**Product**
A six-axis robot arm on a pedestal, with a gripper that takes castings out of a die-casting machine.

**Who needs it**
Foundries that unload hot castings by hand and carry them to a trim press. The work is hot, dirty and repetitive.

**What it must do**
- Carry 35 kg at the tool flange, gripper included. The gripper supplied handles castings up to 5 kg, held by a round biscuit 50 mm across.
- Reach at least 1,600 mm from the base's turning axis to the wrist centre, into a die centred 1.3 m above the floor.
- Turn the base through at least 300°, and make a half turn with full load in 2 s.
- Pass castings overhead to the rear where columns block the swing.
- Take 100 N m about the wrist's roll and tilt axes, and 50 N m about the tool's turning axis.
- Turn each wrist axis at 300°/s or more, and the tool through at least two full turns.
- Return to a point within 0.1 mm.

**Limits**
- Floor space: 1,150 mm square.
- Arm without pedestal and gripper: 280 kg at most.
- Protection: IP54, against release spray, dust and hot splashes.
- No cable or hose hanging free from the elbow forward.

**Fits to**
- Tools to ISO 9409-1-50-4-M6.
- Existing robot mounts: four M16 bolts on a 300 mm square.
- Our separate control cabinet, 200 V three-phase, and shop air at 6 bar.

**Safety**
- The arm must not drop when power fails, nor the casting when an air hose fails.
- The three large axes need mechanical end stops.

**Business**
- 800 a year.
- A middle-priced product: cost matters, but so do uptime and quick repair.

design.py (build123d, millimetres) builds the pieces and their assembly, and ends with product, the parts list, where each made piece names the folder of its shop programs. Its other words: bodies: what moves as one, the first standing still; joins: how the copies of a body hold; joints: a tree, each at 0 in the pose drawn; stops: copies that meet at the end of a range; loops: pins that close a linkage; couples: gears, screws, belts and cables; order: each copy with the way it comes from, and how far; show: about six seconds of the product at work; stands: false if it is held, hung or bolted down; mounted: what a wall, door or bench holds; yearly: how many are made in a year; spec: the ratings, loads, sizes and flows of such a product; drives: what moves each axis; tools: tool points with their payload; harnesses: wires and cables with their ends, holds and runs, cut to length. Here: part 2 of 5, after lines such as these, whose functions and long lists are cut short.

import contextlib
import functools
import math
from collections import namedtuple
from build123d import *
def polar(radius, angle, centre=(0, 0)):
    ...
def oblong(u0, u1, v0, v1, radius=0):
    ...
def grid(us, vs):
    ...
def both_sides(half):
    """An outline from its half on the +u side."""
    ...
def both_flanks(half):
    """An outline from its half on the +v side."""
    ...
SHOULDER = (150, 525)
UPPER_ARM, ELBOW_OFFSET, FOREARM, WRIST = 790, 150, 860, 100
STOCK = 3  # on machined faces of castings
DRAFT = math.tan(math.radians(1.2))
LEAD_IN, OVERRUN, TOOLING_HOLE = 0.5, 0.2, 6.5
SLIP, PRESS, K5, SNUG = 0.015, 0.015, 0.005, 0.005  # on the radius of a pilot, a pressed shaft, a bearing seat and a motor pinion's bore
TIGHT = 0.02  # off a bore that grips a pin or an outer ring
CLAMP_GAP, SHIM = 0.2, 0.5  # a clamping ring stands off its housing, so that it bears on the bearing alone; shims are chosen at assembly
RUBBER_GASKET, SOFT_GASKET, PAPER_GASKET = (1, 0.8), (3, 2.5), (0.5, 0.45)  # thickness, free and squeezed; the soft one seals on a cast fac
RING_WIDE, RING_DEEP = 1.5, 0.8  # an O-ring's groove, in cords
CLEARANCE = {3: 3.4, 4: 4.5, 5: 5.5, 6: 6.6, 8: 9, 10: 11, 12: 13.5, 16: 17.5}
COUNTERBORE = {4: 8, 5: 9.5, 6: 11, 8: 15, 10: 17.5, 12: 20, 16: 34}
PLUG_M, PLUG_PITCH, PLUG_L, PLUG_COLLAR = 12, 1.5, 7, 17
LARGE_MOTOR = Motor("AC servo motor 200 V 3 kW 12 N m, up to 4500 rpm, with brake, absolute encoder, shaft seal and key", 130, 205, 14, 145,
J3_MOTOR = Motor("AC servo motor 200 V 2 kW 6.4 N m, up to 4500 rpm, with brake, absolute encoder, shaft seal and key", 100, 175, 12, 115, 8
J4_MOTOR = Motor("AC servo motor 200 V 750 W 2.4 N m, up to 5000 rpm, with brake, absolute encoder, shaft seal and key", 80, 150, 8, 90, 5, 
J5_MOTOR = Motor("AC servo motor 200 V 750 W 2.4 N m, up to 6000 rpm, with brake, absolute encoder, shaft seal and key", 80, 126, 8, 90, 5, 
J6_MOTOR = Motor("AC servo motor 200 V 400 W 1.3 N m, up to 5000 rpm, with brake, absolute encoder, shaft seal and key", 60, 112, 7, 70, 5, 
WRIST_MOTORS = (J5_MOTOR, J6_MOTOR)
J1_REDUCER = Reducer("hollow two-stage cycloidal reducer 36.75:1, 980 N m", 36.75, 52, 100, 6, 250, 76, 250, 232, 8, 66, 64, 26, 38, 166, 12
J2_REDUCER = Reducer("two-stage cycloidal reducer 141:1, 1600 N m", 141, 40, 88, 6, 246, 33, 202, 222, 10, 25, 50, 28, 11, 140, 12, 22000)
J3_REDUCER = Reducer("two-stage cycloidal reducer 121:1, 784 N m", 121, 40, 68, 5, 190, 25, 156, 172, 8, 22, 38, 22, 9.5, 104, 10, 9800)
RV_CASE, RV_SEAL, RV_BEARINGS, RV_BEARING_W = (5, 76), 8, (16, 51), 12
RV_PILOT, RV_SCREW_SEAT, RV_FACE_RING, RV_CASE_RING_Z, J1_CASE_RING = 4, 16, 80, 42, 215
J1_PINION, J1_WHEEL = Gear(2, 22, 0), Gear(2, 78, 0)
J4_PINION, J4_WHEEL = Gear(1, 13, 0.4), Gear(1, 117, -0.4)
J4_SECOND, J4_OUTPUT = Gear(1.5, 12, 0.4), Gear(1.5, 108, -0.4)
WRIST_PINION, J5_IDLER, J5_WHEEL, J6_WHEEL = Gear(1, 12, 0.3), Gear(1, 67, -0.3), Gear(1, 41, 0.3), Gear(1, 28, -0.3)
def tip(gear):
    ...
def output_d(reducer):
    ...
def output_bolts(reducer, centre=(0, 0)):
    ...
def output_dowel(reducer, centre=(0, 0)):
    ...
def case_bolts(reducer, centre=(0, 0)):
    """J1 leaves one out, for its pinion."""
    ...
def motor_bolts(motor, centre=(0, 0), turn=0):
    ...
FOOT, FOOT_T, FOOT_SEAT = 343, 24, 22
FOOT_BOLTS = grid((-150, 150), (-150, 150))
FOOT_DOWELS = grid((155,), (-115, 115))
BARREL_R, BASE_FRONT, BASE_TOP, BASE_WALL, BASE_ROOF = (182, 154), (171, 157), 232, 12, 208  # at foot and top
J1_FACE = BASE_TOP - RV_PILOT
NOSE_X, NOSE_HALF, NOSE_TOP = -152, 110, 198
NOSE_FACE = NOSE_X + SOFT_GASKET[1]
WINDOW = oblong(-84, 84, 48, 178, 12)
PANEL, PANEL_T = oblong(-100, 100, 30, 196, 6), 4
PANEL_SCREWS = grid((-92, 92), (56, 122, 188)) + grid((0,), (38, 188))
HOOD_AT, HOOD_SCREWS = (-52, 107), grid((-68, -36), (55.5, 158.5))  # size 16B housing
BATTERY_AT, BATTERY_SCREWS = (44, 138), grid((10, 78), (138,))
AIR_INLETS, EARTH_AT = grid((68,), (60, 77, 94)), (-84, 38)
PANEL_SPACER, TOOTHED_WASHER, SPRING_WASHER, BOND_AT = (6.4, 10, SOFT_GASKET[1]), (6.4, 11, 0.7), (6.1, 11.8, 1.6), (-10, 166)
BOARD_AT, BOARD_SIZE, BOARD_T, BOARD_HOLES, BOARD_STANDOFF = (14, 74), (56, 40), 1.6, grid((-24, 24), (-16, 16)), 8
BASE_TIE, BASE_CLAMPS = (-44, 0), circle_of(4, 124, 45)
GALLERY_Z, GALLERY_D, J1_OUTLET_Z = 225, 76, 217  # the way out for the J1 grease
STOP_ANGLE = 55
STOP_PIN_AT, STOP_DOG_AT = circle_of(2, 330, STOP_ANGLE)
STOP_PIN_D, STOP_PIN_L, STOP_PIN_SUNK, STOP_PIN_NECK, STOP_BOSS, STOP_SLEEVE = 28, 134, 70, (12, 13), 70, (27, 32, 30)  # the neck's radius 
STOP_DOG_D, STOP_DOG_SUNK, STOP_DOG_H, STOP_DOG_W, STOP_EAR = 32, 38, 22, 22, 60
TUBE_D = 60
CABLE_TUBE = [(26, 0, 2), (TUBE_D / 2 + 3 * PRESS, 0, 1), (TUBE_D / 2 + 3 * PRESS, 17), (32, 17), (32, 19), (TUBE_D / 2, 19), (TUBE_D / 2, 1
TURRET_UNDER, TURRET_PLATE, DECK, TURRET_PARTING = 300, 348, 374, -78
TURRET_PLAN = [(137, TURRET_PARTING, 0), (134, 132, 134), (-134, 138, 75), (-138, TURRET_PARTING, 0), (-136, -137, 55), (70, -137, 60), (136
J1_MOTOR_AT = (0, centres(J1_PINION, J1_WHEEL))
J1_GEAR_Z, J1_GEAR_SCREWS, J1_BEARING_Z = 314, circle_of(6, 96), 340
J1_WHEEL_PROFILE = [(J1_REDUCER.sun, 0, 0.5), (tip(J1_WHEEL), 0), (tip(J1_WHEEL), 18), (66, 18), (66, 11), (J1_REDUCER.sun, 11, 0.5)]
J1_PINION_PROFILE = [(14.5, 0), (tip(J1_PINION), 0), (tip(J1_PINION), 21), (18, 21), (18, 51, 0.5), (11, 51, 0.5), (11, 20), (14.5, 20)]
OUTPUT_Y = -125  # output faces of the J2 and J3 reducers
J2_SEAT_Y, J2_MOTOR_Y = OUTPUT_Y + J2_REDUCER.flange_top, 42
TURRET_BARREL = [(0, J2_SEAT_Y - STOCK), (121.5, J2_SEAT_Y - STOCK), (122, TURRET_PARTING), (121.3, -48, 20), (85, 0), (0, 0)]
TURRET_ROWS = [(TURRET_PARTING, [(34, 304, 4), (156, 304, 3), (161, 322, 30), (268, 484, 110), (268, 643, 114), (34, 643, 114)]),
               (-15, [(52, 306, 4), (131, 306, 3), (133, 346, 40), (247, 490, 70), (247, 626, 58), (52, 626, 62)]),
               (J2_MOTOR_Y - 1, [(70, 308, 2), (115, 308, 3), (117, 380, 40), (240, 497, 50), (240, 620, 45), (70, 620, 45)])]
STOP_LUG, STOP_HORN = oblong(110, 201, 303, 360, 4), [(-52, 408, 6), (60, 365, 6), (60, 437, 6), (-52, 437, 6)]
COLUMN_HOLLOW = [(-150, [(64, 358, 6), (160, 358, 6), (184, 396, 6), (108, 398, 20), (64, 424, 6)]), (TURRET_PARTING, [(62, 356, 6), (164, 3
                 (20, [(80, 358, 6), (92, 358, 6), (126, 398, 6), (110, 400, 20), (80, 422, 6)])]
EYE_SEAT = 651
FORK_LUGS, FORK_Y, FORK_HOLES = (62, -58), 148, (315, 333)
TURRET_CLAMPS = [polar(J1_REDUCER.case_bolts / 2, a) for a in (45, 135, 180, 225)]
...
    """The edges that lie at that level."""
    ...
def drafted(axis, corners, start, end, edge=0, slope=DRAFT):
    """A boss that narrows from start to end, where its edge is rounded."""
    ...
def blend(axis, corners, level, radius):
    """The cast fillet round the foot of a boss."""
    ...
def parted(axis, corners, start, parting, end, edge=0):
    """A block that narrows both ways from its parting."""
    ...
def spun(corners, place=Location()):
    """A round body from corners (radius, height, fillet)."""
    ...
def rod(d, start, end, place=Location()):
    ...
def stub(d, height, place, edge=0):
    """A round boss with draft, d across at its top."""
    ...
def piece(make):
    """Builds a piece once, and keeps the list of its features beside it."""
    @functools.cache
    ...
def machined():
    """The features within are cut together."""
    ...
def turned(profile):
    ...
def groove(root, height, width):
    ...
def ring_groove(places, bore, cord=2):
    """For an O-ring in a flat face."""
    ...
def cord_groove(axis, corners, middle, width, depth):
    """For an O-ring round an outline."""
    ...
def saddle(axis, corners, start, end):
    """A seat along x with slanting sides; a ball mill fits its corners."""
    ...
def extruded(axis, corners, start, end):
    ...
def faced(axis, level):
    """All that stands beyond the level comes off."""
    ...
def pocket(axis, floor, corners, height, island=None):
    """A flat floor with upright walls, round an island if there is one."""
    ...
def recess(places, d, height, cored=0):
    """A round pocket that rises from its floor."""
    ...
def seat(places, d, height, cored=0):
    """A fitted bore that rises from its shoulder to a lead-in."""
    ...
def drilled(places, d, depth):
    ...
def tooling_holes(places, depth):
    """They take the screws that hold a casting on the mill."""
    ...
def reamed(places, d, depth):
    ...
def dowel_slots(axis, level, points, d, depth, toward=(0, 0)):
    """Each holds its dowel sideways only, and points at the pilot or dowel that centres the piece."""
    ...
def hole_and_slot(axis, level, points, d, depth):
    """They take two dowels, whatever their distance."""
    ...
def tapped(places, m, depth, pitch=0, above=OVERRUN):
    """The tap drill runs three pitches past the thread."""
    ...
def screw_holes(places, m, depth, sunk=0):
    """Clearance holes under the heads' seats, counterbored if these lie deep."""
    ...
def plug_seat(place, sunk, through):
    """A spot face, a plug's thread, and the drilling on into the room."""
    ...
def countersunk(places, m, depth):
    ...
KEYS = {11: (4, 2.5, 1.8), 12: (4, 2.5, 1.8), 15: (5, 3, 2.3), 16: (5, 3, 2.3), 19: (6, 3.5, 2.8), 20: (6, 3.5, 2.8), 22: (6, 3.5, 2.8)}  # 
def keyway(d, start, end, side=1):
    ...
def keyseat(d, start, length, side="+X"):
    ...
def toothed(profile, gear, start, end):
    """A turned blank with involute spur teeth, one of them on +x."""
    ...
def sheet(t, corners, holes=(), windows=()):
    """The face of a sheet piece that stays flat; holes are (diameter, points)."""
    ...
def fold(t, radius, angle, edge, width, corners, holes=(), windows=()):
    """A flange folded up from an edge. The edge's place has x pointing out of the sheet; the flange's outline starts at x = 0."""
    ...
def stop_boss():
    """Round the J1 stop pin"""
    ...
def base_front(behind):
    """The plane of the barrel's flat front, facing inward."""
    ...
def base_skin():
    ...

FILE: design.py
@functools.cache
def base_room():
    """Open to the pedestal and to the connector panel"""
    with BuildPart() as room:
        add(spun([(0, -40), (BARREL_R[0] - BASE_WALL - 2, -40), (BARREL_R[0] - BASE_WALL, -STOCK), (BARREL_R[1] - BASE_WALL, BASE_ROOF, 14), (0, BASE_ROOF)], Rot(0, 0, 180)))
        split(bisect_by=base_front(BASE_WALL + 2))
        add(slab("Y", [(BASE_FRONT[0] - BASE_WALL - 4, -50), (BASE_FRONT[0] - BASE_WALL - 1.8, -STOCK), (200, -STOCK), (200, -50)], -200, 200), mode=Mode.SUBTRACT)
        add(slab("Y", [(NOSE_X + 16, -50), (NOSE_X + 14, -STOCK), (NOSE_X + 18, BASE_TOP), (-200, BASE_TOP), (-200, -50)], -200, 200), mode=Mode.SUBTRACT)
        add(drafted("X", WINDOW, NOSE_X - 10, -100))
        add(drafted("Z", inset(stop_boss(), BASE_WALL), -30, BASE_TOP - STOP_PIN_SUNK))
        add(slab("Z", stop_boss(), BASE_TOP - STOP_PIN_SUNK - BASE_WALL, BASE_TOP), mode=Mode.SUBTRACT)
    return room.part


@piece
def make_base():
    drain_end = GALLERY_D / 2 - 1
    with BuildPart() as base:
        add(base_skin())
        add(base_room(), mode=Mode.SUBTRACT)
        with machined():
            faced("-Z", 0)
            hole_and_slot("-Z", 0, FOOT_DOWELS, 12, 13)
            recess(each("-Z", BASE_ROOF + 2, output_bolts(J1_REDUCER)), COUNTERBORE[12], 3)
            tie_seat(BASE_STAY, 3, STAY_SCREWS)
            faced("+Z", BASE_TOP)
            seat(each("+Z", J1_FACE), output_d(J1_REDUCER), RV_PILOT)
            recess(each("+Z", GALLERY_Z), GALLERY_D, J1_FACE - GALLERY_Z)
            seat(each("+Z", BASE_ROOF - 1), TUBE_D, GALLERY_Z - BASE_ROOF + 1)
            recess(each("+Z", J1_OUTLET_Z - 5, [(0, GALLERY_D / 2 - 3.6)]), 7, GALLERY_Z - J1_OUTLET_Z + 5)
            tapped([J1_DRAIN], PLUG_M, 12, PLUG_PITCH, above=1)
            drilled([J1_DRAIN], 9, J1_DRAIN.position.Y - drain_end)
            seat([STOP_SOCKET], STOP_PIN_D, STOP_PIN_SUNK)
            tapped([STOP_SCREW * Pos(0, 0, 4)], 8, 19)
            screw_holes(each("+Z", J1_FACE, output_bolts(J1_REDUCER)), 12, J1_FACE - BASE_ROOF)
            dowel_slots("+Z", J1_FACE, output_dowel(J1_REDUCER), 8, 9)
            screw_holes(each("-Z", 0, FOOT_BOLTS), 16, FOOT_T)
            recess(each("+Z", FOOT_SEAT, FOOT_BOLTS), COUNTERBORE[16], 3)
            tooling_holes(each("+Z", BASE_TOP + STOCK, BASE_CLAMPS), 28)
            tapped(each("-X", NOSE_FACE, [*PANEL_SCREWS, EARTH_AT]), 6, 12)
        add(spun([(0, 1), (4.4, 1), (4.4, 0), (0, -2.7)], at("+Y", drain_end - OVERRUN, (0, J1_OUTLET_Z))), mode=Mode.SUBTRACT)  # the drill's point
    return base.part


@piece
def make_connector_panel():
    with BuildPart() as panel:
        (hood_y, hood_z), (box_y, box_z) = HOOD_AT, BATTERY_AT
        board = [(BOARD_AT[0] + u, BOARD_AT[1] + v) for u, v in BOARD_HOLES]
        sheet(PANEL_T, PANEL, [(CLEARANCE[6], [*PANEL_SCREWS, EARTH_AT])],
              [oblong(hood_y - 17.5, hood_y + 17.5, hood_z - 43, hood_z + 43, 2), oblong(box_y - 29, box_y + 29, box_z - 29, box_z + 29, 6)])
        tapped(each("+Z", PANEL_T, [*HOOD_SCREWS, *BATTERY_SCREWS]), 4, PANEL_T)
        tapped(each("+Z", PANEL_T, board), 3, PANEL_T)
        tapped(each("+Z", PANEL_T, [BOND_AT]), 6, PANEL_T)
        tapped(each("+Z", PANEL_T, AIR_INLETS), 12, PANEL_T, 1)
    return panel.part


@piece
def make_panel_gasket():
    with BuildPart() as gasket:
        sheet(SOFT_GASKET[0], PANEL, [(PANEL_SPACER[1], [*PANEL_SCREWS, EARTH_AT])], [WINDOW])
    return gasket.part


@piece
def make_stop_pin():
    """Slides into its socket; a set screw in the neck keeps it there."""
    r, (neck, z) = STOP_PIN_D / 2 - 2 * SLIP, STOP_PIN_NECK
    with BuildPart() as pin:
        turned([(0, 0), (r, 0, 1), (r, STOP_PIN_L, 1), (0, STOP_PIN_L)])
        groove(neck, z - 4.5, 9)
    return pin.part


@piece
def make_stop_dog():
    r, length = STOP_DOG_D / 2 + 2 * PRESS, STOP_DOG_SUNK + STOP_DOG_H
    with BuildPart() as dog:
        turned([(0, 0), (r, 0, 1), (r, length, 1), (0, length)])
        for side in (1, -1):
            pocket("+Z", STOP_DOG_SUNK + 1, oblong(-26, 26, side * STOP_DOG_W / 2, side * 32, 8.5), STOP_DOG_H - 1)
    return dog.part


@piece
def make_cable_tube():
    with BuildPart() as tube:
        turned(CABLE_TUBE)
    return tube.part


STOP_SOCKET = at("+Z", BASE_TOP - STOP_PIN_SUNK, STOP_PIN_AT, STOP_ANGLE)
STOP_SCREW = STOP_SOCKET * at("+X", STOP_PIN_NECK[0] + 16, (0, STOP_PIN_NECK[1]))
BASE_STAY, J1_DRAIN = at("-Z", BASE_ROOF + 2, BASE_TIE), at("+Y", BARREL_R[1] + 2.5, (0, J1_OUTLET_Z))
TIES = {"turret": [at("+Z", TURRET_PLATE - 1, SHOULDER_TIE, 215)], "upper arm": [at("-Y", HUB_OUTER, *tie) for tie in ARM_TIES],
        "elbow": [at("-X", CASE_BACK, ELBOW_TIE, -90)], "head": [at("-Z", *HEAD_TIE)]}


def tie_seat(place, sunk=0, screws=TIE_SCREWS):
    """Where a cable bracket is screwed on."""
    if sunk:
        recess([place], 42, sunk)
    tapped([place * Pos(*p) for p in screws], 5, 9.5)


def cable_bracket(height, slots):
    sheet(TIE_T, both_flanks([(-TIE_FOOT, TIE_W / 2, 4), (TIE_FOOT, TIE_W / 2)]), [(CLEARANCE[5], TIE_SCREWS)])
    fold(TIE_T, TIE_T, 90, Pos(TIE_FOOT, 0), TIE_W, both_flanks([(0, TIE_W / 2), (height, TIE_W / 2, 4)]), windows=slots)


@piece
def make_cable_bracket():
    with BuildPart() as bracket:
        cable_bracket(TIE_H, TIE_SLOTS)
    return bracket.part


@piece
def make_shoulder_bracket():
    with BuildPart() as bracket:
        cable_bracket(SHOULDER_TIE_H, TIE_SLOTS[:1])
    return bracket.part


@piece
def make_plug_table():
    with BuildPart() as table:
        sheet(TIE_T, PLUG_TABLE, [(CLEARANCE[5], PLUG_TABLE_SCREWS)], PLUG_TABLE_SLOTS)
    return table.part


def cable_stay(length):
    """Lies on its foot; the tie goes round the bar between the two slots."""
    sheet(TIE_T, both_flanks([(-6, STAY_W / 2, 3), (STAY_FOOT, STAY_W / 2)]), [(CLEARANCE[5], STAY_SCREWS)])
    fold(TIE_T, TIE_T, 90, Pos(STAY_FOOT, 0), STAY_W, both_flanks([(0, STAY_W / 2), (length, STAY_W / 2, 3)]), windows=[oblong(length - 11, length - 5, y - 1.5, y + 1.5, 1) for y in (-6, 6)])


@piece
def make_cable_stay():
    with BuildPart() as stay:
        cable_stay(BASE_STAY_L)
    return stay.part


# ================================================================ turret
@functools.cache
def guard_body(wall=0):
    start, knee, end = GUARD_Y
    lean = math.tan(math.radians(COVER_DRAFT))
    waist = inset(GUARD, lean * (knee - start), 16)
    crown = [(u, v, corner[2]) for (u, v, _), corner in zip(inset(waist, GUARD_BEVEL), waist)]
    shell = lofted("Y", [(start - 2, inset(GUARD, wall - 2 * lean)), (knee - wall / 2, inset(waist, wall)), (end - wall, inset(crown, wall / 3))])
    return shell.fillet(9 - wall, rim(shell, "Y", knee - wall / 2) + rim(shell, "Y", end - wall))


def wall_screw(corners, side, along, y, start):
    """A screw's seat on one side of a formed cover, so far along that side."""
    a, b = (spot("Y", y, *c[:2]) for c in (corners[side], corners[(side + 1) % len(corners)]))
    run = (b - a).normalized()
    out, lean = Vector(run.Z, 0, -run.X), math.tan(math.radians(COVER_DRAFT))
    return Location(Plane(a + run * along - out * (lean * (y - start)), x_dir=run, z_dir=out + Vector(0, lean, 0)))


GUARD_SCREWS = [wall_screw(GUARD, 1, 88, 55, GUARD_Y[0]), *(wall_screw(GUARD, 6, 256, y, GUARD_Y[0]) for y in (60, 125))]
J3_COVER_SCREWS = [wall_screw(J3_COVER, side, along, 152, J3_COVER_Y[0]) for side, along in ((0, 60), (1, 34), (6, 184))]


@functools.cache
def turret_skin():
    with BuildPart() as skin:
        ridge = TURRET_PARTING
        (x, y), half = STOP_DOG_AT, STOP_EAR / 2
        ear = [(x + u, y + v, r) for u, v, r in both_sides([(half + 1.5, 40, 0), (half - 0.5, -half, half - 2)])]
        add([slab("Z", plan, TURRET_UNDER - 10, TURRET_PLATE + 10) for plan in (TURRET_PLAN, ear)])
        add(slab("X", [(-168, TURRET_UNDER - 3.6), (ridge, TURRET_UNDER - 5.6), (150, TURRET_UNDER - 1.3), (150, TURRET_PLATE - 3), (ridge, TURRET_PLATE + 2), (-168, TURRET_PLATE - 0.5)], -200, 200), mode=Mode.INTERSECT)
        # The column, flowing from the reducer's barrel to the guard's outline
        add(lofted("Y", TURRET_ROWS, ruled=False))
        add(drafted("Y", TURRET_ROWS[0][1], ridge, J2_SEAT_Y + 2))
        add(spun(TURRET_BARREL, at("+Y", 0, SHOULDER, 110)))
        add(drafted("Y", [(*polar(89, a, SHOULDER), 15) for a in (0, 90, 180, 270)], J2_MOTOR_Y - 8, J2_MOTOR_Y + STOCK))
        # The deck under the J1 motor
        deck = oblong(-72, 72, 320, DECK + 7, 4)
        add(lofted("Y", [(-90, inset(deck, 1)), (ridge, deck), (132, inset(deck, 4.5, 4)), (166, oblong(-66.5, 66.5, 346, DECK + 1.5, 4))]))
        add(parted("Y", STOP_LUG, -87, ridge, -60, 2))
        add(parted("Y", STOP_HORN, -89, ridge, -60, 2))
        add(stub(26, 18, at("+Z", EYE_SEAT - 16, (SHOULDER[0], ridge))))
        add(parted("Y", oblong(88, 122, 615, 648, 3), -89, ridge, -58, 2))  # zero mark pad
        for x in FORK_LUGS:
            add(drafted("Y", oblong(x - 15, x + 15, TURRET_UNDER + 2, TURRET_PLATE - 4, 5), 85, FORK_Y + 2))
    return skin.part


@functools.cache
def guard_lugs():
    """Three lugs inside the guard"""
    blocks = [slab("Y", [(128, 392), (160, 420), (149, 433), (117, 405)], 30, 66), slab("Y", oblong(-90, -67, 340, 400), 48, 72), slab("Y", oblong(-90, -67, 335, 400), 113, 134)]
    front, rear = GUARD_SCREWS[:2]
    return [block.split(Plane(place).offset(-COVER_T), Keep.BOTTOM) for block, place in zip(blocks, (front, rear, rear))]


@functools.cache
def turret_rooms():
    """The cored rooms of the J2 and J1 gearing, and the column's hollow"""
    return [spun([(0, -135), (95, -135), (98, TURRET_PARTING), (97, -48, 6), (86, -40, 6), (73, 21, 10), (52, 22, 3), (50, 80), (0, 80)], at("+Y", 0, SHOULDER)),
            spun([(0, 260), (90, 260), (88, J1_BEARING_Z - STOCK, 5), (34, J1_BEARING_Z - STOCK, 3), (33, 410), (0, 410)]), lofted("Y", COLUMN_HOLLOW)]


@piece
def make_turret():
    with BuildPart() as turret:
        add(turret_skin())
        add(guard_lugs())
        add(turret_rooms(), mode=Mode.SUBTRACT)
        with machined():
            # J1
            faced("-Z", TURRET_UNDER)
            seat(each("-Z", TURRET_UNDER + RV_PILOT), J1_REDUCER.flange, RV_PILOT, 176)
            recess(each("-Z", J1_BEARING_Z), 168, STOCK + 1, 66)
            seat(each("-Z", J1_BEARING_Z + 10), 90 + TIGHT, 10, 66)  # the tooth load stands still on this ring, so it may slide in
            recess(each("-Z", J1_BEARING_Z + 12), 83, 2, 66)  # the shoulder bears on the outer ring alone
            tapped(each("-Z", TURRET_UNDER + RV_PILOT, case_bolts(J1_REDUCER)), 8, 18)
            tooling_holes(each("-Z", TURRET_UNDER - 7, TURRET_CLAMPS), 58)
            pocket("+Z", DECK, [(-66, -46, 26), (24, -46, 26), (66, 34, 26), (66, 230, 26), (-66, 230, 26)], 8)
            seat(each("+Z", DECK - 8), 80, 8, 66)
            seat(each("+Z", DECK - 6, [J1_MOTOR_AT]), LARGE_MOTOR.spigot, 6)
            recess(each("+Z", J1_GEAR_Z - 4, [J1_MOTOR_AT]), 54, DECK - J1_GEAR_Z - 2)
            tapped(each("+Z", DECK, motor_bolts(LARGE_MOTOR, J1_MOTOR_AT)), 8, 14)
            tapped(each("+Z", DECK, TUBE_CAP_SCREWS), 5, 9.5)
            tie_seat(TIES["turret"][0], 4)
            seat(each("-Z", TURRET_UNDER + STOP_DOG_SUNK, [STOP_DOG_AT]), STOP_DOG_D, STOP_DOG_SUNK)
            plug_seat(at("+Y", *J1_INLET), 12, 10)
            # J2
            recess(each("-Y", J2_SEAT_Y, [SHOULDER]), 250, STOCK + 1, 190)
            seat(each("-Y", OUTPUT_Y + RV_CASE[1] + 2, [SHOULDER]), J2_REDUCER.body, RV_CASE[1] + 2 - J2_REDUCER.flange_top, 190)
            tapped(each("-Y", J2_SEAT_Y, case_bolts(J2_REDUCER, SHOULDER)), 10, 21)
            pocket("+Y", J2_MOTOR_Y, [(*polar(99, a, SHOULDER), 24) for a in (0, 90, 180, 270)], STOCK + 1)
            seat(each("-Y", J2_MOTOR_Y + 1, [SHOULDER]), LARGE_MOTOR.spigot, 22, 100)
            tapped(each("+Y", J2_MOTOR_Y, motor_bolts(LARGE_MOTOR, SHOULDER, 45)), 8, 14)
            plug_seat(at("+Z", *J2_OUTLET), 14, 48)
            # Lifting eye, transport lugs, guard
            recess(each("+Z", EYE_SEAT, [(SHOULDER[0], TURRET_PARTING)]), 32, 3)
            tapped(each("+Z", EYE_SEAT, [(SHOULDER[0], TURRET_PARTING)]), 10, 19)
            for x in FORK_LUGS:
                pocket("+Y", FORK_Y, oblong(x - 20, x + 20, TURRET_UNDER - 4, TURRET_PLATE - 3, 6), 20)
            tapped(each("+Y", FORK_Y, grid(FORK_LUGS, FORK_HOLES)), 10, 15)
            tapped([p * Pos(0, 0, -COVER_T) for p in GUARD_SCREWS], 5, 9)
    return turret.part


def guard_notch():
    return drafted("Y", GUARD_NOTCH, *NOTCH_Y, slope=math.tan(math.radians(NOTCH_LEAN)))


def guard_moulding():
    with BuildPart() as moulding:
        add(guard_body())
        add(guard_body(COVER_T), mode=Mode.SUBTRACT)
        split(bisect_by=Plane(at("+Y", GUARD_Y[0])))
        add(guard_notch(), mode=Mode.SUBTRACT)
    return moulding.part


@piece
def make_shoulder_guard():
    with BuildPart() as guard:
        add(guard_moulding())
        drilled(GUARD_SCREWS, CLEARANCE[5], COVER_T + 1)
    return guard.part


@piece
def make_tube_cap():
    """Turns with the turret; its skirt hangs round the mouth of the cable tube, and its gland holds the harness on the axis"""
    r = TUBE_CAP_R
    with BuildPart() as cap:
        extruded("+Z", both_flanks([(TUBE_CAP, r, 14), (r, r, r)]), 0, TUBE_CAP_H)
        with machined():
            screw_holes(each("+Z", TUBE_CAP_FOOT, TUBE_CAP_SCREWS), 5, TUBE_CAP_FOOT, TUBE_CAP_H - TUBE_CAP_FOOT)
            tapped(each("+Z", TUBE_CAP_H), 32, 11, 1.5)
            recess(each("-Z", TUBE_CAP_H - 11), TUBE_D + 0.6, TUBE_CAP_H - 11)
    return cap.part


@piece
def make_j1_wheel():
    with BuildPart() as wheel:
        toothed(J1_WHEEL_PROFILE, J1_WHEEL, 0, 18)
        screw_holes(each("+Z", 11, J1_GEAR_SCREWS), 6, 11)
    return wheel.part


@piece
def make_j1_pinion():
    with BuildPart() as pinion:
        toothed(J1_PINION_PROFILE, J1_PINION, 0, 21)
        keyway(LARGE_MOTOR.shaft, 20, 51)
    return pinion.part


# ================================================================ upper arm
def arm_beam(wall=0):
    return parted("Y", inset(ARM_SIDE, wall), ARM_OUTER + wall, ARM_PARTING, ARM_INNER - wall, 16 - wall)


@functools.cache
def arm_skin():
    with BuildPart() as skin:
        add(arm_beam())
        inner = OUTPUT_Y + RV_PILOT + STOCK
        for z, (radius, room, _) in ((0, LOWER_HUB), (UPPER_ARM, UPPER_HUB)):
            hub = at("+Y", 0, (0, z), 270 if z else 90)
            add(spun([(0, HUB_OUTER), (radius - 1.5, HUB_OUTER, 22), (radius, ARM_PARTING), (radius - 1, inner, 5), (0, inner)], hub))
            add(spun([(0, HUB_OUTER - 1), (room + 2, HUB_OUTER - 1), (room, ARM_PARTING - 0.5, 5), (0, ARM_PARTING - 0.5)], hub), mode=Mode.SUBTRACT)
            add(stub(HUB_RELIEF, 13, at("-Y", inner + 3, (0, z)), 2), mode=Mode.SUBTRACT)
        (x, z), top = BUFFERS[0], BUFFER_Y + 2
        boss = oblong(x - 26, SPARE_SEAT[0] + 24, z - 25, z + 25, 24)
        add([drafted("Y", boss, -122, top, slope=0.15), blend("+Y", inset(boss, 1.5), ARM_INNER, 12)])
        add(stub(40, top + 124, at("+Y", -124, BUFFERS[1])))
        for point, _ in ARM_TIES:
            add(stub(40, 10, at("-Y", ARM_OUTER + 2, point)))
    return skin.part


@functools.cache
def arm_room():
    """The cable way inside the beam, and the four holes that carry its core."""
    with BuildPart() as room:
        add(arm_beam(ARM_WALL))
        add(slab("X", oblong(-200, -100, *ARM_HOLLOW, 30), -150, 150), mode=Mode.INTERSECT)
        add([stub(CORE_HOLE_D - 2, 60, at("+Y", ARM_PARTING, p)) for p in CORE_HOLES])
        add([stub(CABLE_HOLE_D - 2, 64, at("-Y", ARM_PARTING, p)) for p in CABLE_HOLES])
    return room.part

@piece
def make_upper_arm():
    with BuildPart() as arm:
        add(arm_skin())
        add(arm_room(), mode=Mode.SUBTRACT)
        with machined():
            for centre, reducer, (radius, _, floor) in (((0, 0), J2_REDUCER, LOWER_HUB), ((0, UPPER_ARM), J3_REDUCER, UPPER_HUB)):
                recess(each("+Y", OUTPUT_Y + RV_PILOT, [centre]), 2 * radius + 2, STOCK + 3, HUB_RELIEF)
                seat(each("+Y", OUTPUT_Y, [centre]), output_d(reducer), RV_PILOT, HUB_RELIEF)
                screw_holes(each("+Y", OUTPUT_Y, output_bolts(reducer, centre)), reducer.bolt, OUTPUT_Y - floor + 4)
                dowel_slots("+Y", OUTPUT_Y, output_dowel(reducer, centre), 8, 9, centre)
                recess(each("-Y", floor, [centre, *output_bolts(reducer, centre)]), 20, 4)
                tapped(each("-Y", floor, [centre]), PLUG_M, OUTPUT_Y - floor - 3, PLUG_PITCH)  # grease port
            recess(each("+Y", BUFFER_Y, [*BUFFERS, SPARE_SEAT]), 56, 7)
            tapped(each("+Y", BUFFER_Y, [*BUFFERS, SPARE_SEAT]), 16, 20)
            for place in TIES["upper arm"]:
                tie_seat(place, 3)
            recess(each("-Y", ARM_OUTER + 2, [ARM_EARTH_AT]), 30, 2)
            tapped(each("-Y", ARM_OUTER + 2, [ARM_EARTH_AT]), 6, ARM_WALL - 2)
            tooling_holes(each("-Y", ARM_OUTER - 1, ARM_CLAMPS), ARM_WALL + 2)
    return arm.part


# ================================================================ elbow
@functools.cache
def j3_cover_body(wall=0):
    lean = math.tan(math.radians(COVER_DRAFT))
    return drafted("Y", inset(J3_COVER, wall - 2 * lean), J3_COVER_Y[0] - 2, J3_COVER_Y[1] - wall, 11 - wall, lean)


@functools.cache
def elbow_skin():
    with BuildPart() as skin:
        ridge = ELBOW_PARTING
        add(slab("Y", ELBOW_BARREL, -120, 10))
        add(slab("Z", [(-110, J3_SEAT_Y - 2), (ridge, J3_SEAT_Y - 6.2), (180, J3_SEAT_Y - 2), (180, -1), (ridge, 1), (-110, -3.2)], -120, 120), mode=Mode.INTERSECT)
        add(slab("Y", ELBOW_TRAY, -40, ELBOW_SIDE))
        add(parted("X", inset(GEAR_CASE, -DRAFT * (LID_SEAM - ridge)), CASE_BACK, ridge, LID_SEAM + STOCK))
        # The J4 motor's block, and the steps over its pinion
        add(parted("X", oblong(*BOX_Y, *BOX_Z, 4), J4_MOTOR_X - STOCK, ridge, BLOCK_FRONT, 2))
        for front, radius in ((124, 31), (134, 23)):
            add(drafted("X", [(78, 180, 3), (154, 160, 3), (J4_MOTOR_AT[0] + radius + 4, J4_MOTOR_AT[1] + radius, radius), (78, J4_MOTOR_AT[1] + radius + 14, 3)], 105, front, 2))
        add(stub(54, ridge - J4_MOTOR_X + STOCK, at("+X", J4_MOTOR_X - STOCK - 1, J4_MOTOR_AT), 8), mode=Mode.SUBTRACT)
        add(stub(94, CASE_BACK - SPINDLE_BOSS + 4, at("-X", CASE_BACK + 2, J4_AT)))
        add(stub(40, 5, at("-X", CASE_BACK + 2, J4_IDLER_AT), 2))
        add([drafted("X", J3_STOP, CASE_BACK + 2, J3_STOP_X, 2), lofted("X", J3_FRONT_STOP)])
        for x in TOP_PADS:
            add(drafted("Z", oblong(x - 9, x + 9, -35, 35, 5), 245, TOP_PAD_Z + 2))
        for pad in PLUG_PADS:
            add(drafted("Y", pad, PLUG_PAD_Y - 12, PLUG_PAD_Y + 2))
        add(drafted("X", oblong(138, DRAIN_Y + 2, DRAIN_PLUG[1] - 12, DRAIN_PLUG[1] + 12, 3), ridge, DRAIN_PLUG[0] + 12, 2))
        for place in J3_COVER_SCREWS:
            add(slab("Z", oblong(-8, 8, -8, 26, 3), -COVER_T - 10, -COVER_T).moved(place if (place * Pos(0, 1, 0)).position.Y < place.position.Y else place * Rot(0, 0, 180)))
    return skin.part


@functools.cache
def elbow_rooms():
    """The gear case's oil room, the J3 reducer's room and the J3 motor's tray"""
    gears = drafted("X", inset(GEAR_CASE, LID_LAND), LID_SEAM + STOCK + 1, CASE_FLOOR) - stub(48, 7, at("+X", CASE_FLOOR - 2, ELBOW_TIE), 2)
    reducer = spun([(0, -135), (75, -135), (75, J3_WALL_Y - 0.5, 8), (45, J3_WALL_Y + 1.5, 4), (44, 20), (0, 20)], at("+Y", 0))
    tray = slab("Y", TRAY_ROOM, J3_MOTOR_Y + STOCK, ELBOW_SIDE - 12) + slab("Y", oblong(-55, 62, -58, 100, 4), ELBOW_SIDE - 13, ELBOW_SIDE + 5)
    tray += slab("Y", [(86, -72, 5), (100, -72, 5), (149, 26, 9), (86, 30, 8)], -74, 20)
    return [gears, reducer, tray]


@piece
def make_elbow_housing():
    with BuildPart() as elbow:
        add(elbow_skin())
        for room in elbow_rooms():
            add(room, mode=Mode.SUBTRACT)
        with machined():
            # J4
            faced("+X", LID_SEAM)
            tapped(each("+X", LID_SEAM, LID_SCREWS), 6, 14)
            reamed(each("+X", LID_SEAM, LID_DOWELS), 6 - TIGHT, 10)
            recess(each("+X", SPINDLE_BOSS - STOCK, [J4_AT]), 65, CASE_FLOOR - SPINDLE_BOSS + STOCK)
            floor = J4_SHAFT_X - WAVE_WASHER_H - SHIM
            seat(each("+X", floor, [J4_IDLER_AT]), 32 + TIGHT, CASE_FLOOR - floor)  # its bearing floats, on a wave washer
            recess(each("-X", SPINDLE_BOSS, [J4_AT]), 96, STOCK, 64)
            seat(each("-X", J4_SEAL_X + 8, [J4_AT]), 72, J4_SEAL_X + 8 - SPINDLE_BOSS, 64)
            tapped([at("-X", SPINDLE_BOSS, J4_AT) * Pos(*p) for p in SPINDLE_CAP_SCREWS], 4, 9.5)
            (left, right), (low, high) = BOX_Y, BOX_Z
            pocket("-X", J4_MOTOR_X, oblong(left - 6, right + 6, low - 6, high + 6, 11), STOCK + 1)
            for step in (oblong(left + BOX_T - 22, left + BOX_T, low - 12, high + 12, 11), oblong(right - BOX_T, right - BOX_T + 22, low - 12, high + 12, 11),
                         oblong(left - 12, right + 12, high - 2 * BOX_T, high - 2 * BOX_T + 22, 11)):
                pocket("-X", BOX_X[1] + 0.5, step, BOX_X[1] - J4_MOTOR_X + 1)
            seat(each("-X", J4_MOTOR_X + 4, [J4_MOTOR_AT]), J4_MOTOR.spigot, 4, 54)
            recess(each("-X", 92, [J4_MOTOR_AT]), 30, 4)
            recess(each("-X", 123, [J4_MOTOR_AT]), 20, 31)
            tapped(each("-X", J4_MOTOR_X, motor_bolts(J4_MOTOR, J4_MOTOR_AT)), 5, 14)
            # J3
            pocket("-Y", J3_SEAT_Y, [(-108, -108, 60), (110, -108, 11), (186, 50, 11), (95, 106, 11), (-108, 106, 60)], 16)
            seat(each("-Y", OUTPUT_Y + RV_CASE[1] + 2), J3_REDUCER.body, RV_CASE[1] + 2 - J3_REDUCER.flange_top, 140)
            tapped(each("-Y", J3_SEAT_Y, case_bolts(J3_REDUCER)), 8, 19)
            pocket("+Y", J3_MOTOR_Y, J3_MOTOR_SEAT, STOCK + 1)
            seat(each("-Y", J3_MOTOR_Y + 1), J3_MOTOR.spigot, 16, 86)
            tapped(each("-Y", J3_WALL_Y, motor_bolts(J3_MOTOR)), 8, J3_MOTOR_Y - J3_WALL_Y)
            # Equipment pads, oil plugs, tool sockets, brackets and covers
            faced("+Z", TOP_PAD_Z)
            tapped(each("+Z", TOP_PAD_Z, grid(TOP_PADS, TOP_PAD_HOLES)), 6, 10)
            faced("+Y", PLUG_PAD_Y)
            tapped(each("+Y", PLUG_PAD_Y, OIL_PLUGS), PLUG_M, 26, PLUG_PITCH)
            tapped(each("+Y", PLUG_PAD_Y, [PLUG_PAD_HOLE]), 5, 8)
            plug_seat(at("+Y", DRAIN_Y, DRAIN_PLUG), 3, 50)
            plug_seat(at("-X", *J3_OUTLET), 5, 23)
            recess(each("+Y", ELBOW_SIDE - 1, [TOOL_SOCKET]), 54, 1)
            recess(each("+Y", ELBOW_SIDE - 13, [TOOL_SOCKET]), 26, 12)
            tapped([at("+Y", ELBOW_SIDE - 1, TOOL_SOCKET) * Pos(*p) for p in TOOL_SOCKET_SCREWS], 3, 7)
            recess(each("+Y", ELBOW_SIDE - 1, [AIR_OUTLET]), 20, 1)
            tapped(each("+Y", ELBOW_SIDE - 1, [AIR_OUTLET]), 12, 11, 1)
            tapped(each("+Y", right - BOX_T, BOX_SCREWS), 5, 10.5)
            tapped(each("-Y", left + BOX_T, SHIELD_SCREWS), 5, 10.5)
            tie_seat(TIES["elbow"][0])
            recess(each("+Z", PLUG_TABLE_Z, [PLUG_TABLE_SEAT]), 42, 4)
            tapped(each("+Z", PLUG_TABLE_Z, PLUG_TABLE_SCREWS), 5, 9.5)
            tapped([p * Pos(0, 0, -COVER_T) for p in J3_COVER_SCREWS], 5, 10)
            tapped(each("-X", CASE_BACK, CASE_PLUGS), PLUG_M, CASE_FLOOR - CASE_BACK, PLUG_PITCH)
            tooling_holes(each("-Z", -102, TRAY_DRAINS), 13)
            tooling_holes(each("-Y", J3_SEAT_Y - 5, BARREL_CLAMPS) + each("+Y", 0, BARREL_CLAMPS), 54)
    return elbow.part


@functools.cache
def lid_skin():
    with BuildPart() as skin:
        add(drafted("X", inset(GEAR_CASE, -DRAFT * STOCK), LID_SEAM - STOCK, LID_FACE + 2))
        add(stub(147, LID_SEAM - J4_BEARING_X + 1, at("-X", LID_SEAM - 2, J4_AT)))
        add(stub(44, LID_SEAM - J4_BEARING_X + 1, at("-X", LID_SEAM - 2, J4_IDLER_AT)))
        add(spun([(0, 140), (50.5, 140), (49, LID_SEAM - STOCK), (50, 190), (0, 190)], at("+X", 0, J4_AT)), mode=Mode.SUBTRACT)
    return skin.part


@piece
def make_gear_case_lid():
    with BuildPart() as lid:
        add(lid_skin())
        with machined():
            faced("+X", LID_FACE)
            seat(each("+X", LID_FACE - 12, [J4_AT]), 110, 12, 98)
            screw_holes(each("+X", LID_FACE, LID_SCREWS), 6, 12)
            faced("-X", J4_BEARING_X)
            pocket("-X", LID_SEAM + PAPER_GASKET[1], inset(GEAR_CASE, -9), STOCK + 1.5, inset(GEAR_CASE, LID_LAND + 1.5, 3))
            seat(each("-X", J4_BEARING_X + 16, [J4_AT]), 120, 16, 98)
            recess(each("-X", LID_FACE - 11, [J4_AT]), 106, 4, 98)
            tapped([at("-X", J4_BEARING_X, J4_AT) * Pos(*p) for p in J4_RING_SCREWS], 5, 15)
            seat(each("-X", J4_SHAFT_X + 72, [J4_IDLER_AT]), 32 - TIGHT, J4_SHAFT_X + 72 - J4_BEARING_X)
            recess(each("-X", J4_SHAFT_X + 73, [J4_IDLER_AT]), 25, 1)
            hole_and_slot("+X", LID_FACE, LID_DOWELS, 6, 12)
    return lid.part


@piece
def make_lid_gasket():
    with BuildPart() as gasket:
        sheet(PAPER_GASKET[0], GEAR_CASE, [(CLEARANCE[6], LID_SCREWS + LID_DOWELS)], [inset(GEAR_CASE, LID_LAND + 1, 2)])
    return gasket.part


@piece
def make_motor_box():
    """Lies on its top; x runs back from the seam."""
    with BuildPart() as box:
        length, half, leg = BOX_X[1] - BOX_X[0] - 2 * BOX_T, (BOX_Y[1] - BOX_Y[0]) / 2 - 2 * BOX_T, BOX_Z[1] - BOX_Z[0] - 2 * BOX_T
        sheet(BOX_T, oblong(0, length, -half, half))
        fold(BOX_T, BOX_T, 90, Pos(length, 0), 2 * half, oblong(0, leg, -half, half))
        for side, screws, leg in ((-1, SHIELD_SCREWS, BOX_INNER_LEG), (1, BOX_SCREWS, leg)):
            holes = [(BOX_Z[1] - 2 * BOX_T - z, side * (length / 2 - BOX_X[1] + x)) for x, z in screws]
            fold(BOX_T, BOX_T, 90, Pos(length / 2, side * half) * Rot(0, 0, side * 90), length, oblong(0, leg, -length / 2, length / 2), [(CLEARANCE[5], holes)])
    return box.part


@piece
def make_cable_shield():
    """Lies on the face that is screwed to the motor box."""
    with BuildPart() as shield:
        width = SHIELD_X[1] - SHIELD_X[0]
        sheet(BOX_T, oblong(*SHIELD_X, *SHIELD_Z), [(CLEARANCE[5], SHIELD_SCREWS)])
        fold(BOX_T, BOX_T, 90, Pos(sum(SHIELD_X) / 2, SHIELD_Z[1]) * Rot(0, 0, 90), width, both_flanks([(0, width / 2), (SHIELD_W, width / 2, 8)]))
    return shield.part


def j3_cover_moulding():
    with BuildPart() as moulding:
        add(j3_cover_body())
        add(j3_cover_body(COVER_T), mode=Mode.SUBTRACT)
        split(bisect_by=Plane(at("+Y", J3_COVER_Y[0])))
    return moulding.part


@piece
def make_j3_motor_cover():
    with BuildPart() as cover:
        add(j3_cover_moulding())
        drilled(J3_COVER_SCREWS, CLEARANCE[5], COVER_T + 1)
    return cover.part


# ================================================================ forearm
def fore_section(half, top_half, top, side_top, under_half, under):
    ridge = DRAFT * top_half
    return [(0, under - DRAFT * under_half, 0), (under_half, under, 12), (half, under + half - under_half, 12), (half, side_top, 5), (top_half, top, 5), (0, top + ridge, 0),
            (-top_half, top, 5), (-half, side_top, 5), (-half, under + half - under_half, 12), (-under_half, under, 12)]


def belly(wall=0):
    """What the head sweeps under the blade."""
    (x0, z0, r0), (x1, z1, r1) = BELLY_LINE
    line = inset([(600, z0 - 6), (x0, z0, r0), (x1, z1, r1), (1000, z1), (1000, -120), (600, -120)], -wall)
    return lofted("Y", [(-80, inset(line, -80 * DRAFT)), (0, line), (80, inset(line, -80 * DRAFT))])


def belly_seats():
    """Equipment threads on the slope, spot-faced and shut by screws."""
    low, high = (spot("Y", 0, x, z) for x, z, _ in BELLY_LINE)
    up = (high - low).normalized()
    out = Vector(up.Z, 0, -up.X)
    return [Location(Plane(low + (high - low) * share + spot("Y", y) - out * (DRAFT * abs(y) + BELLY_SPOT_FACE[1]), x_dir=up, z_dir=out)) for share, y in BELLY_SCREWS]


@functools.cache
def forearm_skin():
    with BuildPart() as skin:
        rows = [(x, fore_section(*sizes)) for x, *sizes in FORE_ROWS]
        add(lofted("X", [*rows, (800, rows[-1][1])]))
        nose, half, _ = COVER_SIDE[-1]
        add(slab("Z", [*COVER_PLAN[:4], (nose + DRAFT * half, 0), *COVER_PLAN[4:]], 30, COVER_SEAM + STOCK))
        add(belly(), mode=Mode.SUBTRACT)
        add(spun(NECK, at("+X", 0, turn=-90)))
        add(slab("Z", [(100, -80), (NECK_X - STOCK + 80 * DRAFT, -80), (NECK_X - STOCK - 0.1, 0), (NECK_X - STOCK + 80 * DRAFT, 80), (100, 80)], -80, 80), mode=Mode.SUBTRACT)
        add(drafted("Y", SIDE_PAD, 46, SIDE_PAD_Y))
    return skin.part


def bulkhead_ribs(low, high):
    """The cheeks that the bulkhead's seal lies against"""
    return [slab("Z", oblong(*BULKHEAD, side * (BLOCK_HALF - STOCK), side * FORE_HALF), low, high) for side in (1, -1)]


def drive_seat(axis, floor, start, end):
    """A flat on each side of the bulkhead's saddle."""
    for ends in ((start, BULKHEAD[0]), (BULKHEAD[1], end)):
        pocket(axis, floor, oblong(*ends, -BLOCK_HALF - 0.6, BLOCK_HALF + 0.6, 6.5), abs(COVER_SEAM - floor))
    saddle(axis, both_sides(SADDLE), BULKHEAD[0] - SADDLE_R, BULKHEAD[1] + SADDLE_R)


@functools.cache
def forearm_room():
    """The hollow neck, the motor room and the trough in the blade"""
    with BuildPart() as room:
        rows = [(x, inset(fore_section(*sizes), FORE_WALL, 3)) for x, *sizes in [*FORE_ROWS[:2], (524, FORE_HALF, 50, COVER_SEAM - 2, 68, 56, BELLY)]]
        add(lofted("X", [*rows, (762, rows[-1][1])]))
        add(belly(FORE_WALL + 2), mode=Mode.SUBTRACT)
        floor = [(BATH_FLOOR_X, BLADE, 2), (736, BLADE, 6), (736, 20), (770, 20), (770, BLOCK_SEAT + 2), (BATH_FLOOR_X, BLOCK_SEAT + 2)]
        add(slab("Y", floor, -FORE_HALF, FORE_HALF), mode=Mode.SUBTRACT)
        add(slab("Z", oblong(484, 525, -39, 39, 8), COVER_SEAM - 19, COVER_SEAM), mode=Mode.SUBTRACT)  # keeps the roof's threads blind
        add(spun([(0, 150), (21, 150), (21, 208, 3), (53, 208, 10), (55, 330), (56, 392, 10), (0, 392)], at("+X", 0, turn=-90)))
        add(slab("Z", OPENING, BLOCK_SEAT + 2, COVER_SEAM + 10))
        add(rod(RING_ROOM - 2 * STOCK, J5_RING_SEAT + 2, COVER_SEAM + 10, Pos(*J5_AT)))
        add([stub(122, 10, at("+Z", J5_RING_SEAT - 8, J5_AT)), *bulkhead_ribs(BLOCK_SEAT, COVER_SEAM + STOCK)], mode=Mode.SUBTRACT)
    return room.part


@piece
def make_forearm():
    with BuildPart() as forearm:
        add(forearm_skin())
        add(forearm_room(), mode=Mode.SUBTRACT)
        with machined():
            faced("+Z", COVER_SEAM)
            tapped(each("+Z", COVER_SEAM, COVER_SCREWS), 5, 13.5)
            tapped(each("+Z", COVER_SEAM, TOP_HOLES), 5, 9)
            # J5 bearing and seal
            floor = J5_RING_SEAT - CLAMP_GAP
            recess(each("+Z", floor, [J5_AT]), RING_ROOM, COVER_SEAM - floor)
            seat(each("+Z", J5_BEARING_Z, [J5_AT]), 100, floor - J5_BEARING_Z)
            seat(each("+Z", BLADE - STOCK - 1, [J5_AT]), 90, J5_BEARING_Z - BLADE + STOCK + 1)
            tapped([at("+Z", floor, J5_AT) * Pos(*p) for p in J5_RING_SCREWS], 4, 10)
            pocket("-Z", BLADE, oblong(750, 955, -90, 90, 11), 14)
            # Seat of the wrist drive
            drive_seat("+Z", BLOCK_SEAT, BATH_FLOOR_X - 8, BLOCK_X[1] + 7)
            tapped(each("+Z", BLOCK_SEAT, BLOCK_SCREWS), 6, BLOCK_SEAT - BLADE)
            reamed(each("+Z", BLOCK_SEAT, BLOCK_DOWELS), 8 - TIGHT, 8)
            # Hose gland, neck and equipment pad
            recess(each("-Z", BELLY + 0.5, [HOSE_GLAND]), 28, 2)
            tapped(each("-Z", BELLY + 0.5, [HOSE_GLAND]), 20, FORE_WALL, 1.5)
            faced("-X", NECK_X)
            seat(each("-X", NECK_X + 6), 50, 6, 40)
            tapped(each("-X", NECK_X, FOREARM_SCREWS), 6, 19)
            tapped(each("+Y", SIDE_PAD_Y, SIDE_PAD_HOLES), 6, 7)
            recess(belly_seats(), BELLY_SPOT_FACE[0], STOCK)
            tapped(belly_seats(), 5, FORE_WALL + 2)
    return forearm.part


@functools.cache
def cover_skin():
    with BuildPart() as skin:
        add(lofted("Z", [(COVER_SEAM - 2, COVER_PLAN), (COVER_SEAM + 8, inset(COVER_PLAN, 0.5)), (COVER_TOP, COVER_CROWN)]))
        fillet(rim(skin.part, "Z", COVER_TOP) + rim(skin.part, "Z", COVER_SEAM + 8), 4)
        # The hump over the motor plugs
        add(lofted("Z", COVER_HUMP))
    return skin.part


def cover_room():
    ends, run_out = (COVER_SEAM - 3, COVER_INSIDE - 2), oblong(BULKHEAD_X - 24, BULKHEAD_X + 24, -55.5, 55.5, 9)
    return drafted("Z", COVER_ROOM, *ends, 3, 0.55) + drafted("Z", run_out, *ends, 3, 0.2) - bulkhead_ribs(COVER_SEAM - 2, COVER_INSIDE)


@piece
def make_long_cover():
    with BuildPart() as cover:
        add(cover_skin())
        add(cover_room(), mode=Mode.SUBTRACT)
        with machined():
            faced("-Z", COVER_SEAM + RUBBER_GASKET[1])
            drive_seat("-Z", COVER_INSIDE, PLATE_X - 14, BLOCK_X[1] + 16)
            recess(each("-Z", J6_RING_Z + 1.5, [J5_AT]), 2 * J6_MOUNT.heel + 3, J6_RING_Z + 1.5 - COVER_SEAM, 90)
            ring_groove(each("-Z", COVER_INSIDE, COVER_PLUGS[:2]), PORT_RING)
            screw_holes(each("+Z", COVER_SEAT, COVER_SCREWS), 5, COVER_SEAT - COVER_SEAM, 14)
            recess(each("+Z", COVER_TOP - 1.5, COVER_PLUGS), PLUG_COLLAR + 2, 1.5)
            tapped(each("+Z", COVER_TOP - 1.5, COVER_PLUGS), PLUG_M, PLUG_L, PLUG_PITCH)
    return cover.part


@piece
def make_cover_gasket():
    (back, _, corner), half = OPENING[0], SADDLE[1][0]
    window = both_flanks([(back, half, corner), (FOREARM + RING_ROOM / 2 - 1, half, half - 1)])
    with BuildPart() as gasket:
        sheet(RUBBER_GASKET[0], COVER_PLAN, [(CLEARANCE[5], COVER_SCREWS)], [window])
    return gasket.part


# ================================================================ J4 gear train
@piece
def make_j4_spindle():
    with BuildPart() as spindle:
        turned(J4_SPINDLE)
        screw_holes(each("+Z", NECK_X - SPINDLE_X, FOREARM_SCREWS), 6, 32)
        for bore in SPINDLE_RINGS:
            ring_groove(each("+Z", NECK_X - SPINDLE_X), bore)
    return spindle.part


@piece
def make_j4_output_gear():
    with BuildPart() as gear:
        toothed(J4_OUTPUT_PROFILE, J4_OUTPUT, 0, 20)
        screw_holes(each("+Z", 29, FOREARM_SCREWS), 6, 21)
    return gear.part


@piece
def make_j4_bearing_ring():
    with BuildPart() as ring:
        turned(J4_RING)
        countersunk(each("+Z", J4_RING_T, J4_RING_SCREWS), 5, J4_RING_T)
    return ring.part


@piece
def make_j4_pinion_shaft():
    """The warmed wheel is drawn onto its press seat by the thread in the shaft's end. The seat carries 85 N m or more, where J4's peak is 35; the key is a safeguard."""
    with BuildPart() as shaft:
        toothed(J4_SHAFT, J4_SECOND, 30, 54)
        keyseat(15, *J4_KEY)
        tapped(each("-Z", 0), 6, 8)
    return shaft.part


@piece
def make_j4_wheel():
    with BuildPart() as wheel:
        toothed(J4_WHEEL_PROFILE, J4_WHEEL, 4, 14)
        keyway(15, 0, 20)
    return wheel.part


@piece
def make_j4_pinion():
    with BuildPart() as pinion:
        toothed(J4_PINION_PROFILE, J4_PINION, 44, 58)
        screw_holes(each("+Z", 58), J4_MOTOR.end_screw, 30)
        drilled(each("+X", 13, [(0, 25)]), 6, 6)  # the keyway runs out here
        keyway(J4_MOTOR.shaft, 0, 25)
    return pinion.part


@piece
def make_spindle_cap():
    with BuildPart() as cap:
        turned(SPINDLE_CAP)
        groove(36 - 2 * RING_DEEP, -4.5, 3)
        tapped(each("+Z", 8), 25, 12, 1.5)
        screw_holes(each("+Z", 8, SPINDLE_CAP_SCREWS), 4, 8)
    return cap.part


# ================================================================ wrist drive
def wrist_wheel(gear):
    """It goes on warm; the press seat carries 30 N m or more, where the peak is 17, and the key is a safeguard."""
    bore, start, end = 6 - TIGHT / 2, WHEEL_HUB, WHEEL_HUB + 10
    toothed([(bore, 0, 0.5), (10, 0, 0.5), (10, start), (tip(gear), start), (tip(gear), end), (10, end), (10, 16, 0.5), (bore, 16, 0.5)], gear, start, end)
    keyway(12, 0, 16)


@piece
def make_j5_wheel():
    with BuildPart() as wheel:
        wrist_wheel(J5_WHEEL)
    return wheel.part


@piece
def make_j6_wheel():
    with BuildPart() as wheel:
        wrist_wheel(J6_WHEEL)
    return wheel.part


def wrist_pinion(motor):
    bore, hub, top, (start, end) = motor.shaft / 2 + SNUG, motor.shaft / 2 + PINION_WALL, tip(WRIST_PINION), PINION_TEETH
    toothed([(bore, 0, 0.5), (hub, 0, 0.5), (hub, 25), (8, 29), (4.9, 29), (4.9, start), (top, start), (top, end), (0, end), (0, PINION_BORE), (bore, PINION_BORE)], WRIST_PINION, start, end)
    screw_holes(each("+Z", end), motor.end_screw, end - PINION_BORE)
    drilled(each("+X", hub, [(0, PINION_KEYWAY)]), KEYS[motor.shaft][0] + 0.5, PINION_WALL + 1)  # the keyway runs out here
    keyway(motor.shaft, 0, PINION_KEYWAY)


@piece
def make_j5_pinion():
    with BuildPart() as pinion:
        wrist_pinion(J5_MOTOR)
    return pinion.part


@piece
def make_j6_pinion():
    with BuildPart() as pinion:
        wrist_pinion(J6_MOTOR)
    return pinion.part


@piece
def make_j5_idler():
    with BuildPart() as idler:
        toothed(J5_IDLER_PROFILE, J5_IDLER, 0, 10)
    return idler.part


@piece
def make_idler_stud():
    with BuildPart() as stud:
        turned(IDLER_STUD)
    return stud.part

@piece
def make_spur_case():
    back, front = SPUR_CASE_X
    with BuildPart() as case:
        extruded("-X", SPUR_CASE, back, front)
        with machined():
            for d, points in SPUR_ROOMS:
                recess(each("-X", SPUR_FLOOR, points), d, SPUR_FLOOR - back)
            recess(each("-X", HUB_FLOOR, MOTORS_AT), HUB_ROOM, HUB_FLOOR - back)
            recess(each("-X", PINION_FLOOR, MOTORS_AT), PINION_ROOM, PINION_FLOOR - HUB_FLOOR)
            drilled(each("-X", SPUR_FLOOR, SHAFTS_AT), 22, front - SPUR_FLOOR)
            reamed(each("-X", SPUR_FLOOR, [J5_IDLER_AT]), 10, front - SPUR_FLOOR + 1)
            screw_holes(each("-X", SPUR_SCREW_SEAT, SPUR_SCREWS), 5, front - SPUR_SCREW_SEAT, SPUR_SCREW_SEAT - back)
            tapped(each("-X", back, PLATE_SCREWS + SUNK_PLATE_SCREWS), 5, 11)
            reamed(each("-X", back, PLATE_DOWELS), 5 - TIGHT, 6)
            hole_and_slot("+X", front, SPUR_DOWELS, 5, 6)
            recess(each("+Z", BLOCK_TOP - 3, COVER_PLUGS[:2]), PLUG_M + 1, 3)
            recess(each("+Z", COVER_SEAM, COVER_PLUGS[:2]), 8, BLOCK_TOP - 3 - COVER_SEAM)  # grease in and out
    return case.part


@piece
def make_bulkhead_seal():
    """An O-ring, as it lies squeezed in the block's groove."""
    wide = 1.25 * BULKHEAD_CORD
    path = outline("X", BULKHEAD_X, inset(PINION_BLOCK, BULKHEAD_GROOVE[1] / 2)).outer_wire()
    with BuildPart() as ring:
        sweep(Face(Wire.make_ellipse(wide / 2, BULKHEAD_CORD ** 2 / wide / 2, Plane(path @ 0, x_dir=way("+X"), z_dir=path % 0))), path)
    return ring.part


@piece
def make_block_gasket():
    with BuildPart() as gasket:
        sheet(PAPER_GASKET[0], oblong(-BLOCK_HALF, BLOCK_HALF, BLOCK_SEAT, BLOCK_TOP, SADDLE_R), [(CLEARANCE[5], SPUR_SCREWS + SPUR_DOWELS), (26, SHAFTS_AT)])
    return gasket.part


@piece
def make_plate_gasket():
    with BuildPart() as gasket:
        sheet(PAPER_GASKET[0], SPUR_CASE, [(CLEARANCE[5], PLATE_SCREWS + SUNK_PLATE_SCREWS + PLATE_DOWELS), *SPUR_ROOMS, (HUB_ROOM, MOTORS_AT)])
    return gasket.part


@piece
def make_wrist_motor_plate():
    floor, front = PLATE_X + SPIGOT_DEPTH, PLATE_X + PLATE_T
    with BuildPart() as plate:
        extruded("-X", MOTOR_PLATE, PLATE_X, front)
        with machined():
            for motor, centre in zip(WRIST_MOTORS, MOTORS_AT):
                seat(each("-X", floor, [centre]), motor.spigot, SPIGOT_DEPTH)
                recess(each("-X", front + 0.5, [centre]), motor.shaft + 2 * PINION_WALL + 2, front + 0.5 - floor)
                tapped(each("-X", PLATE_X, motor_bolts(motor, centre)), motor.bolt, PLATE_T)
            countersunk(each("-X", floor, SUNK_PLATE_SCREWS), 5, front - floor)
            tapped([at("-X", PLATE_X, STAY_AT) * Pos(*p) for p in STAY_SCREWS], 5, PLATE_T)
            screw_holes(each("-X", PLATE_X, PLATE_SCREWS), 5, PLATE_T)
            dowel_slots("-X", PLATE_X, PLATE_DOWELS, 5, PLATE_T + 1, J5_IDLER_AT)
            seat(each("+X", front - 5, [J5_IDLER_AT]), 10, 5)
    return plate.part


@piece
def make_wrist_cable_stay():
    with BuildPart() as stay:
        cable_stay(WRIST_STAY_L)
    return stay.part


@piece
def make_pinion_block():
    """One bore takes both bearings of a pinion."""
    back, front = BLOCK_X
    with BuildPart() as block:
        extruded("+X", PINION_BLOCK, back, front)
        with machined():
            seat(each("+X", THRUST_X[0] - 0.5, SHAFTS_AT), NEEDLE_D - TIGHT, front - THRUST_X[0] + 0.5)
            seat(each("-X", THRUST_X[0], SHAFTS_AT), THRUST_D + 1, THRUST_X[0] - back)
            tapped(each("-X", back, SPUR_SCREWS), 5, 9.5)
            reamed(each("-X", back, SPUR_DOWELS), 5 - TIGHT, 6)
            screw_holes(each("+Z", BLOCK_SCREW_SEAT, BLOCK_SCREWS), 6, BLOCK_SCREW_SEAT - BLOCK_SEAT, BLOCK_TOP - BLOCK_SCREW_SEAT)
            hole_and_slot("-Z", BLOCK_SEAT, BLOCK_DOWELS, 8, 6.5)
            # Oil ways to the needles and the rear thrust bearings
            drilled(each("+Z", BLOCK_TOP, [(sum(THRUST_X) / 2, y) for y, _ in SHAFTS_AT]), 10, 12)
            recess(each("+X", THRUST_X[0] - THRUST_W - 4, [(0, (J5_SHAFT_AT[1] + J6_SHAFT_AT[1]) / 2)]), 10, front - THRUST_X[0] + THRUST_W + 4)
            # The collar with its groove stands out from the flanks
            cord_groove("+X", PINION_BLOCK, BULKHEAD_X, *BULKHEAD_GROOVE)
            for side, ends in grid(("+Y", "-Y"), ((back - 14, BULKHEAD[0]), (BULKHEAD[1], front + 14))):
                pocket(side, sum(way(side)) * BLOCK_HALF, oblong(*ends, BLOCK_SEAT - 14, BLOCK_TOP + 14, 11), SADDLE[1][0] - BLOCK_HALF)
    return block.part


@piece
def make_j5_spacer():
    with BuildPart() as spacer:
        turned(J5_SPACER)
        screw_holes(each("+Z", 4, J5_MOUNT.screws + J5_MOUNT.dowels), 5, 4)
    return spacer.part


@piece
def make_j5_bearing_ring():
    with BuildPart() as ring:
        turned(J5_RING)
        countersunk(each("+Z", 4, J5_RING_SCREWS), 4, 4)
    return ring.part


# ================================================================ wrist head
@functools.cache
def head_skin():
    return drafted("X", both_sides([(HEAD_HALF + 1, HEAD_Z[0] - 1, 24), (HEAD_HALF + 1, HEAD_Z[1] + 5, 14)]), HEAD_X[1] + STOCK, HEAD_X[0] - 2, 8)


@functools.cache
def head_room():
    """Round the mitre gears; it bulges only where the flange's gear goes in and runs"""
    bore, bulge = HEAD_ROOM / 2, MITRE_ROOM / 2
    along = spun([(0, -95), (22, -95), (22, -54, 3), (bore, -52, 6), (bore, -12), (bulge, -4), (bulge, 34), (bore, 41), (bore, 90), (0, 90)], at("+X", 0, turn=-90))
    boss = slab("Y", [(-60, -bulge), (-6, -bulge), (-14, HEAD_TIE_BOSS, 3), (-60, HEAD_TIE_BOSS)], -bulge, bulge)
    return along - boss + rod(HEAD_MOUTH - 5, 2, HEAD_Z[1] + 8)


@piece
def make_wrist_head():
    back, front = HEAD_X
    with BuildPart() as head:
        add(head_skin())
        add(head_room(), mode=Mode.SUBTRACT)
        faced("+Z", HEAD_Z[1])
        seat(each("+Z", HUB_Z), HUB_D, HEAD_Z[1] - HUB_Z, 70)
        recess(each("+Z", 8), HEAD_MOUTH, HUB_Z - 8, 70)
        tapped(each("+Z", HUB_Z, HUB_SCREWS), 5, 10.5)
        reamed(each("+Z", HUB_Z, HUB_DOWELS), 5 - TIGHT, 8)
        faced("+X", front)
        seat(each("+X", J6_BEARING_X), 80, front - J6_BEARING_X, 64)
        tapped(each("+X", front, NOSE_SCREWS), 6, 12)
        faced("-X", back)
        seat(each("-X", back + 8), 50, 8, 42)
        tapped(each("-X", back, CAP_SCREWS), 4, 9.5)
        tie_seat(TIES["head"][0], 3)
    return head.part
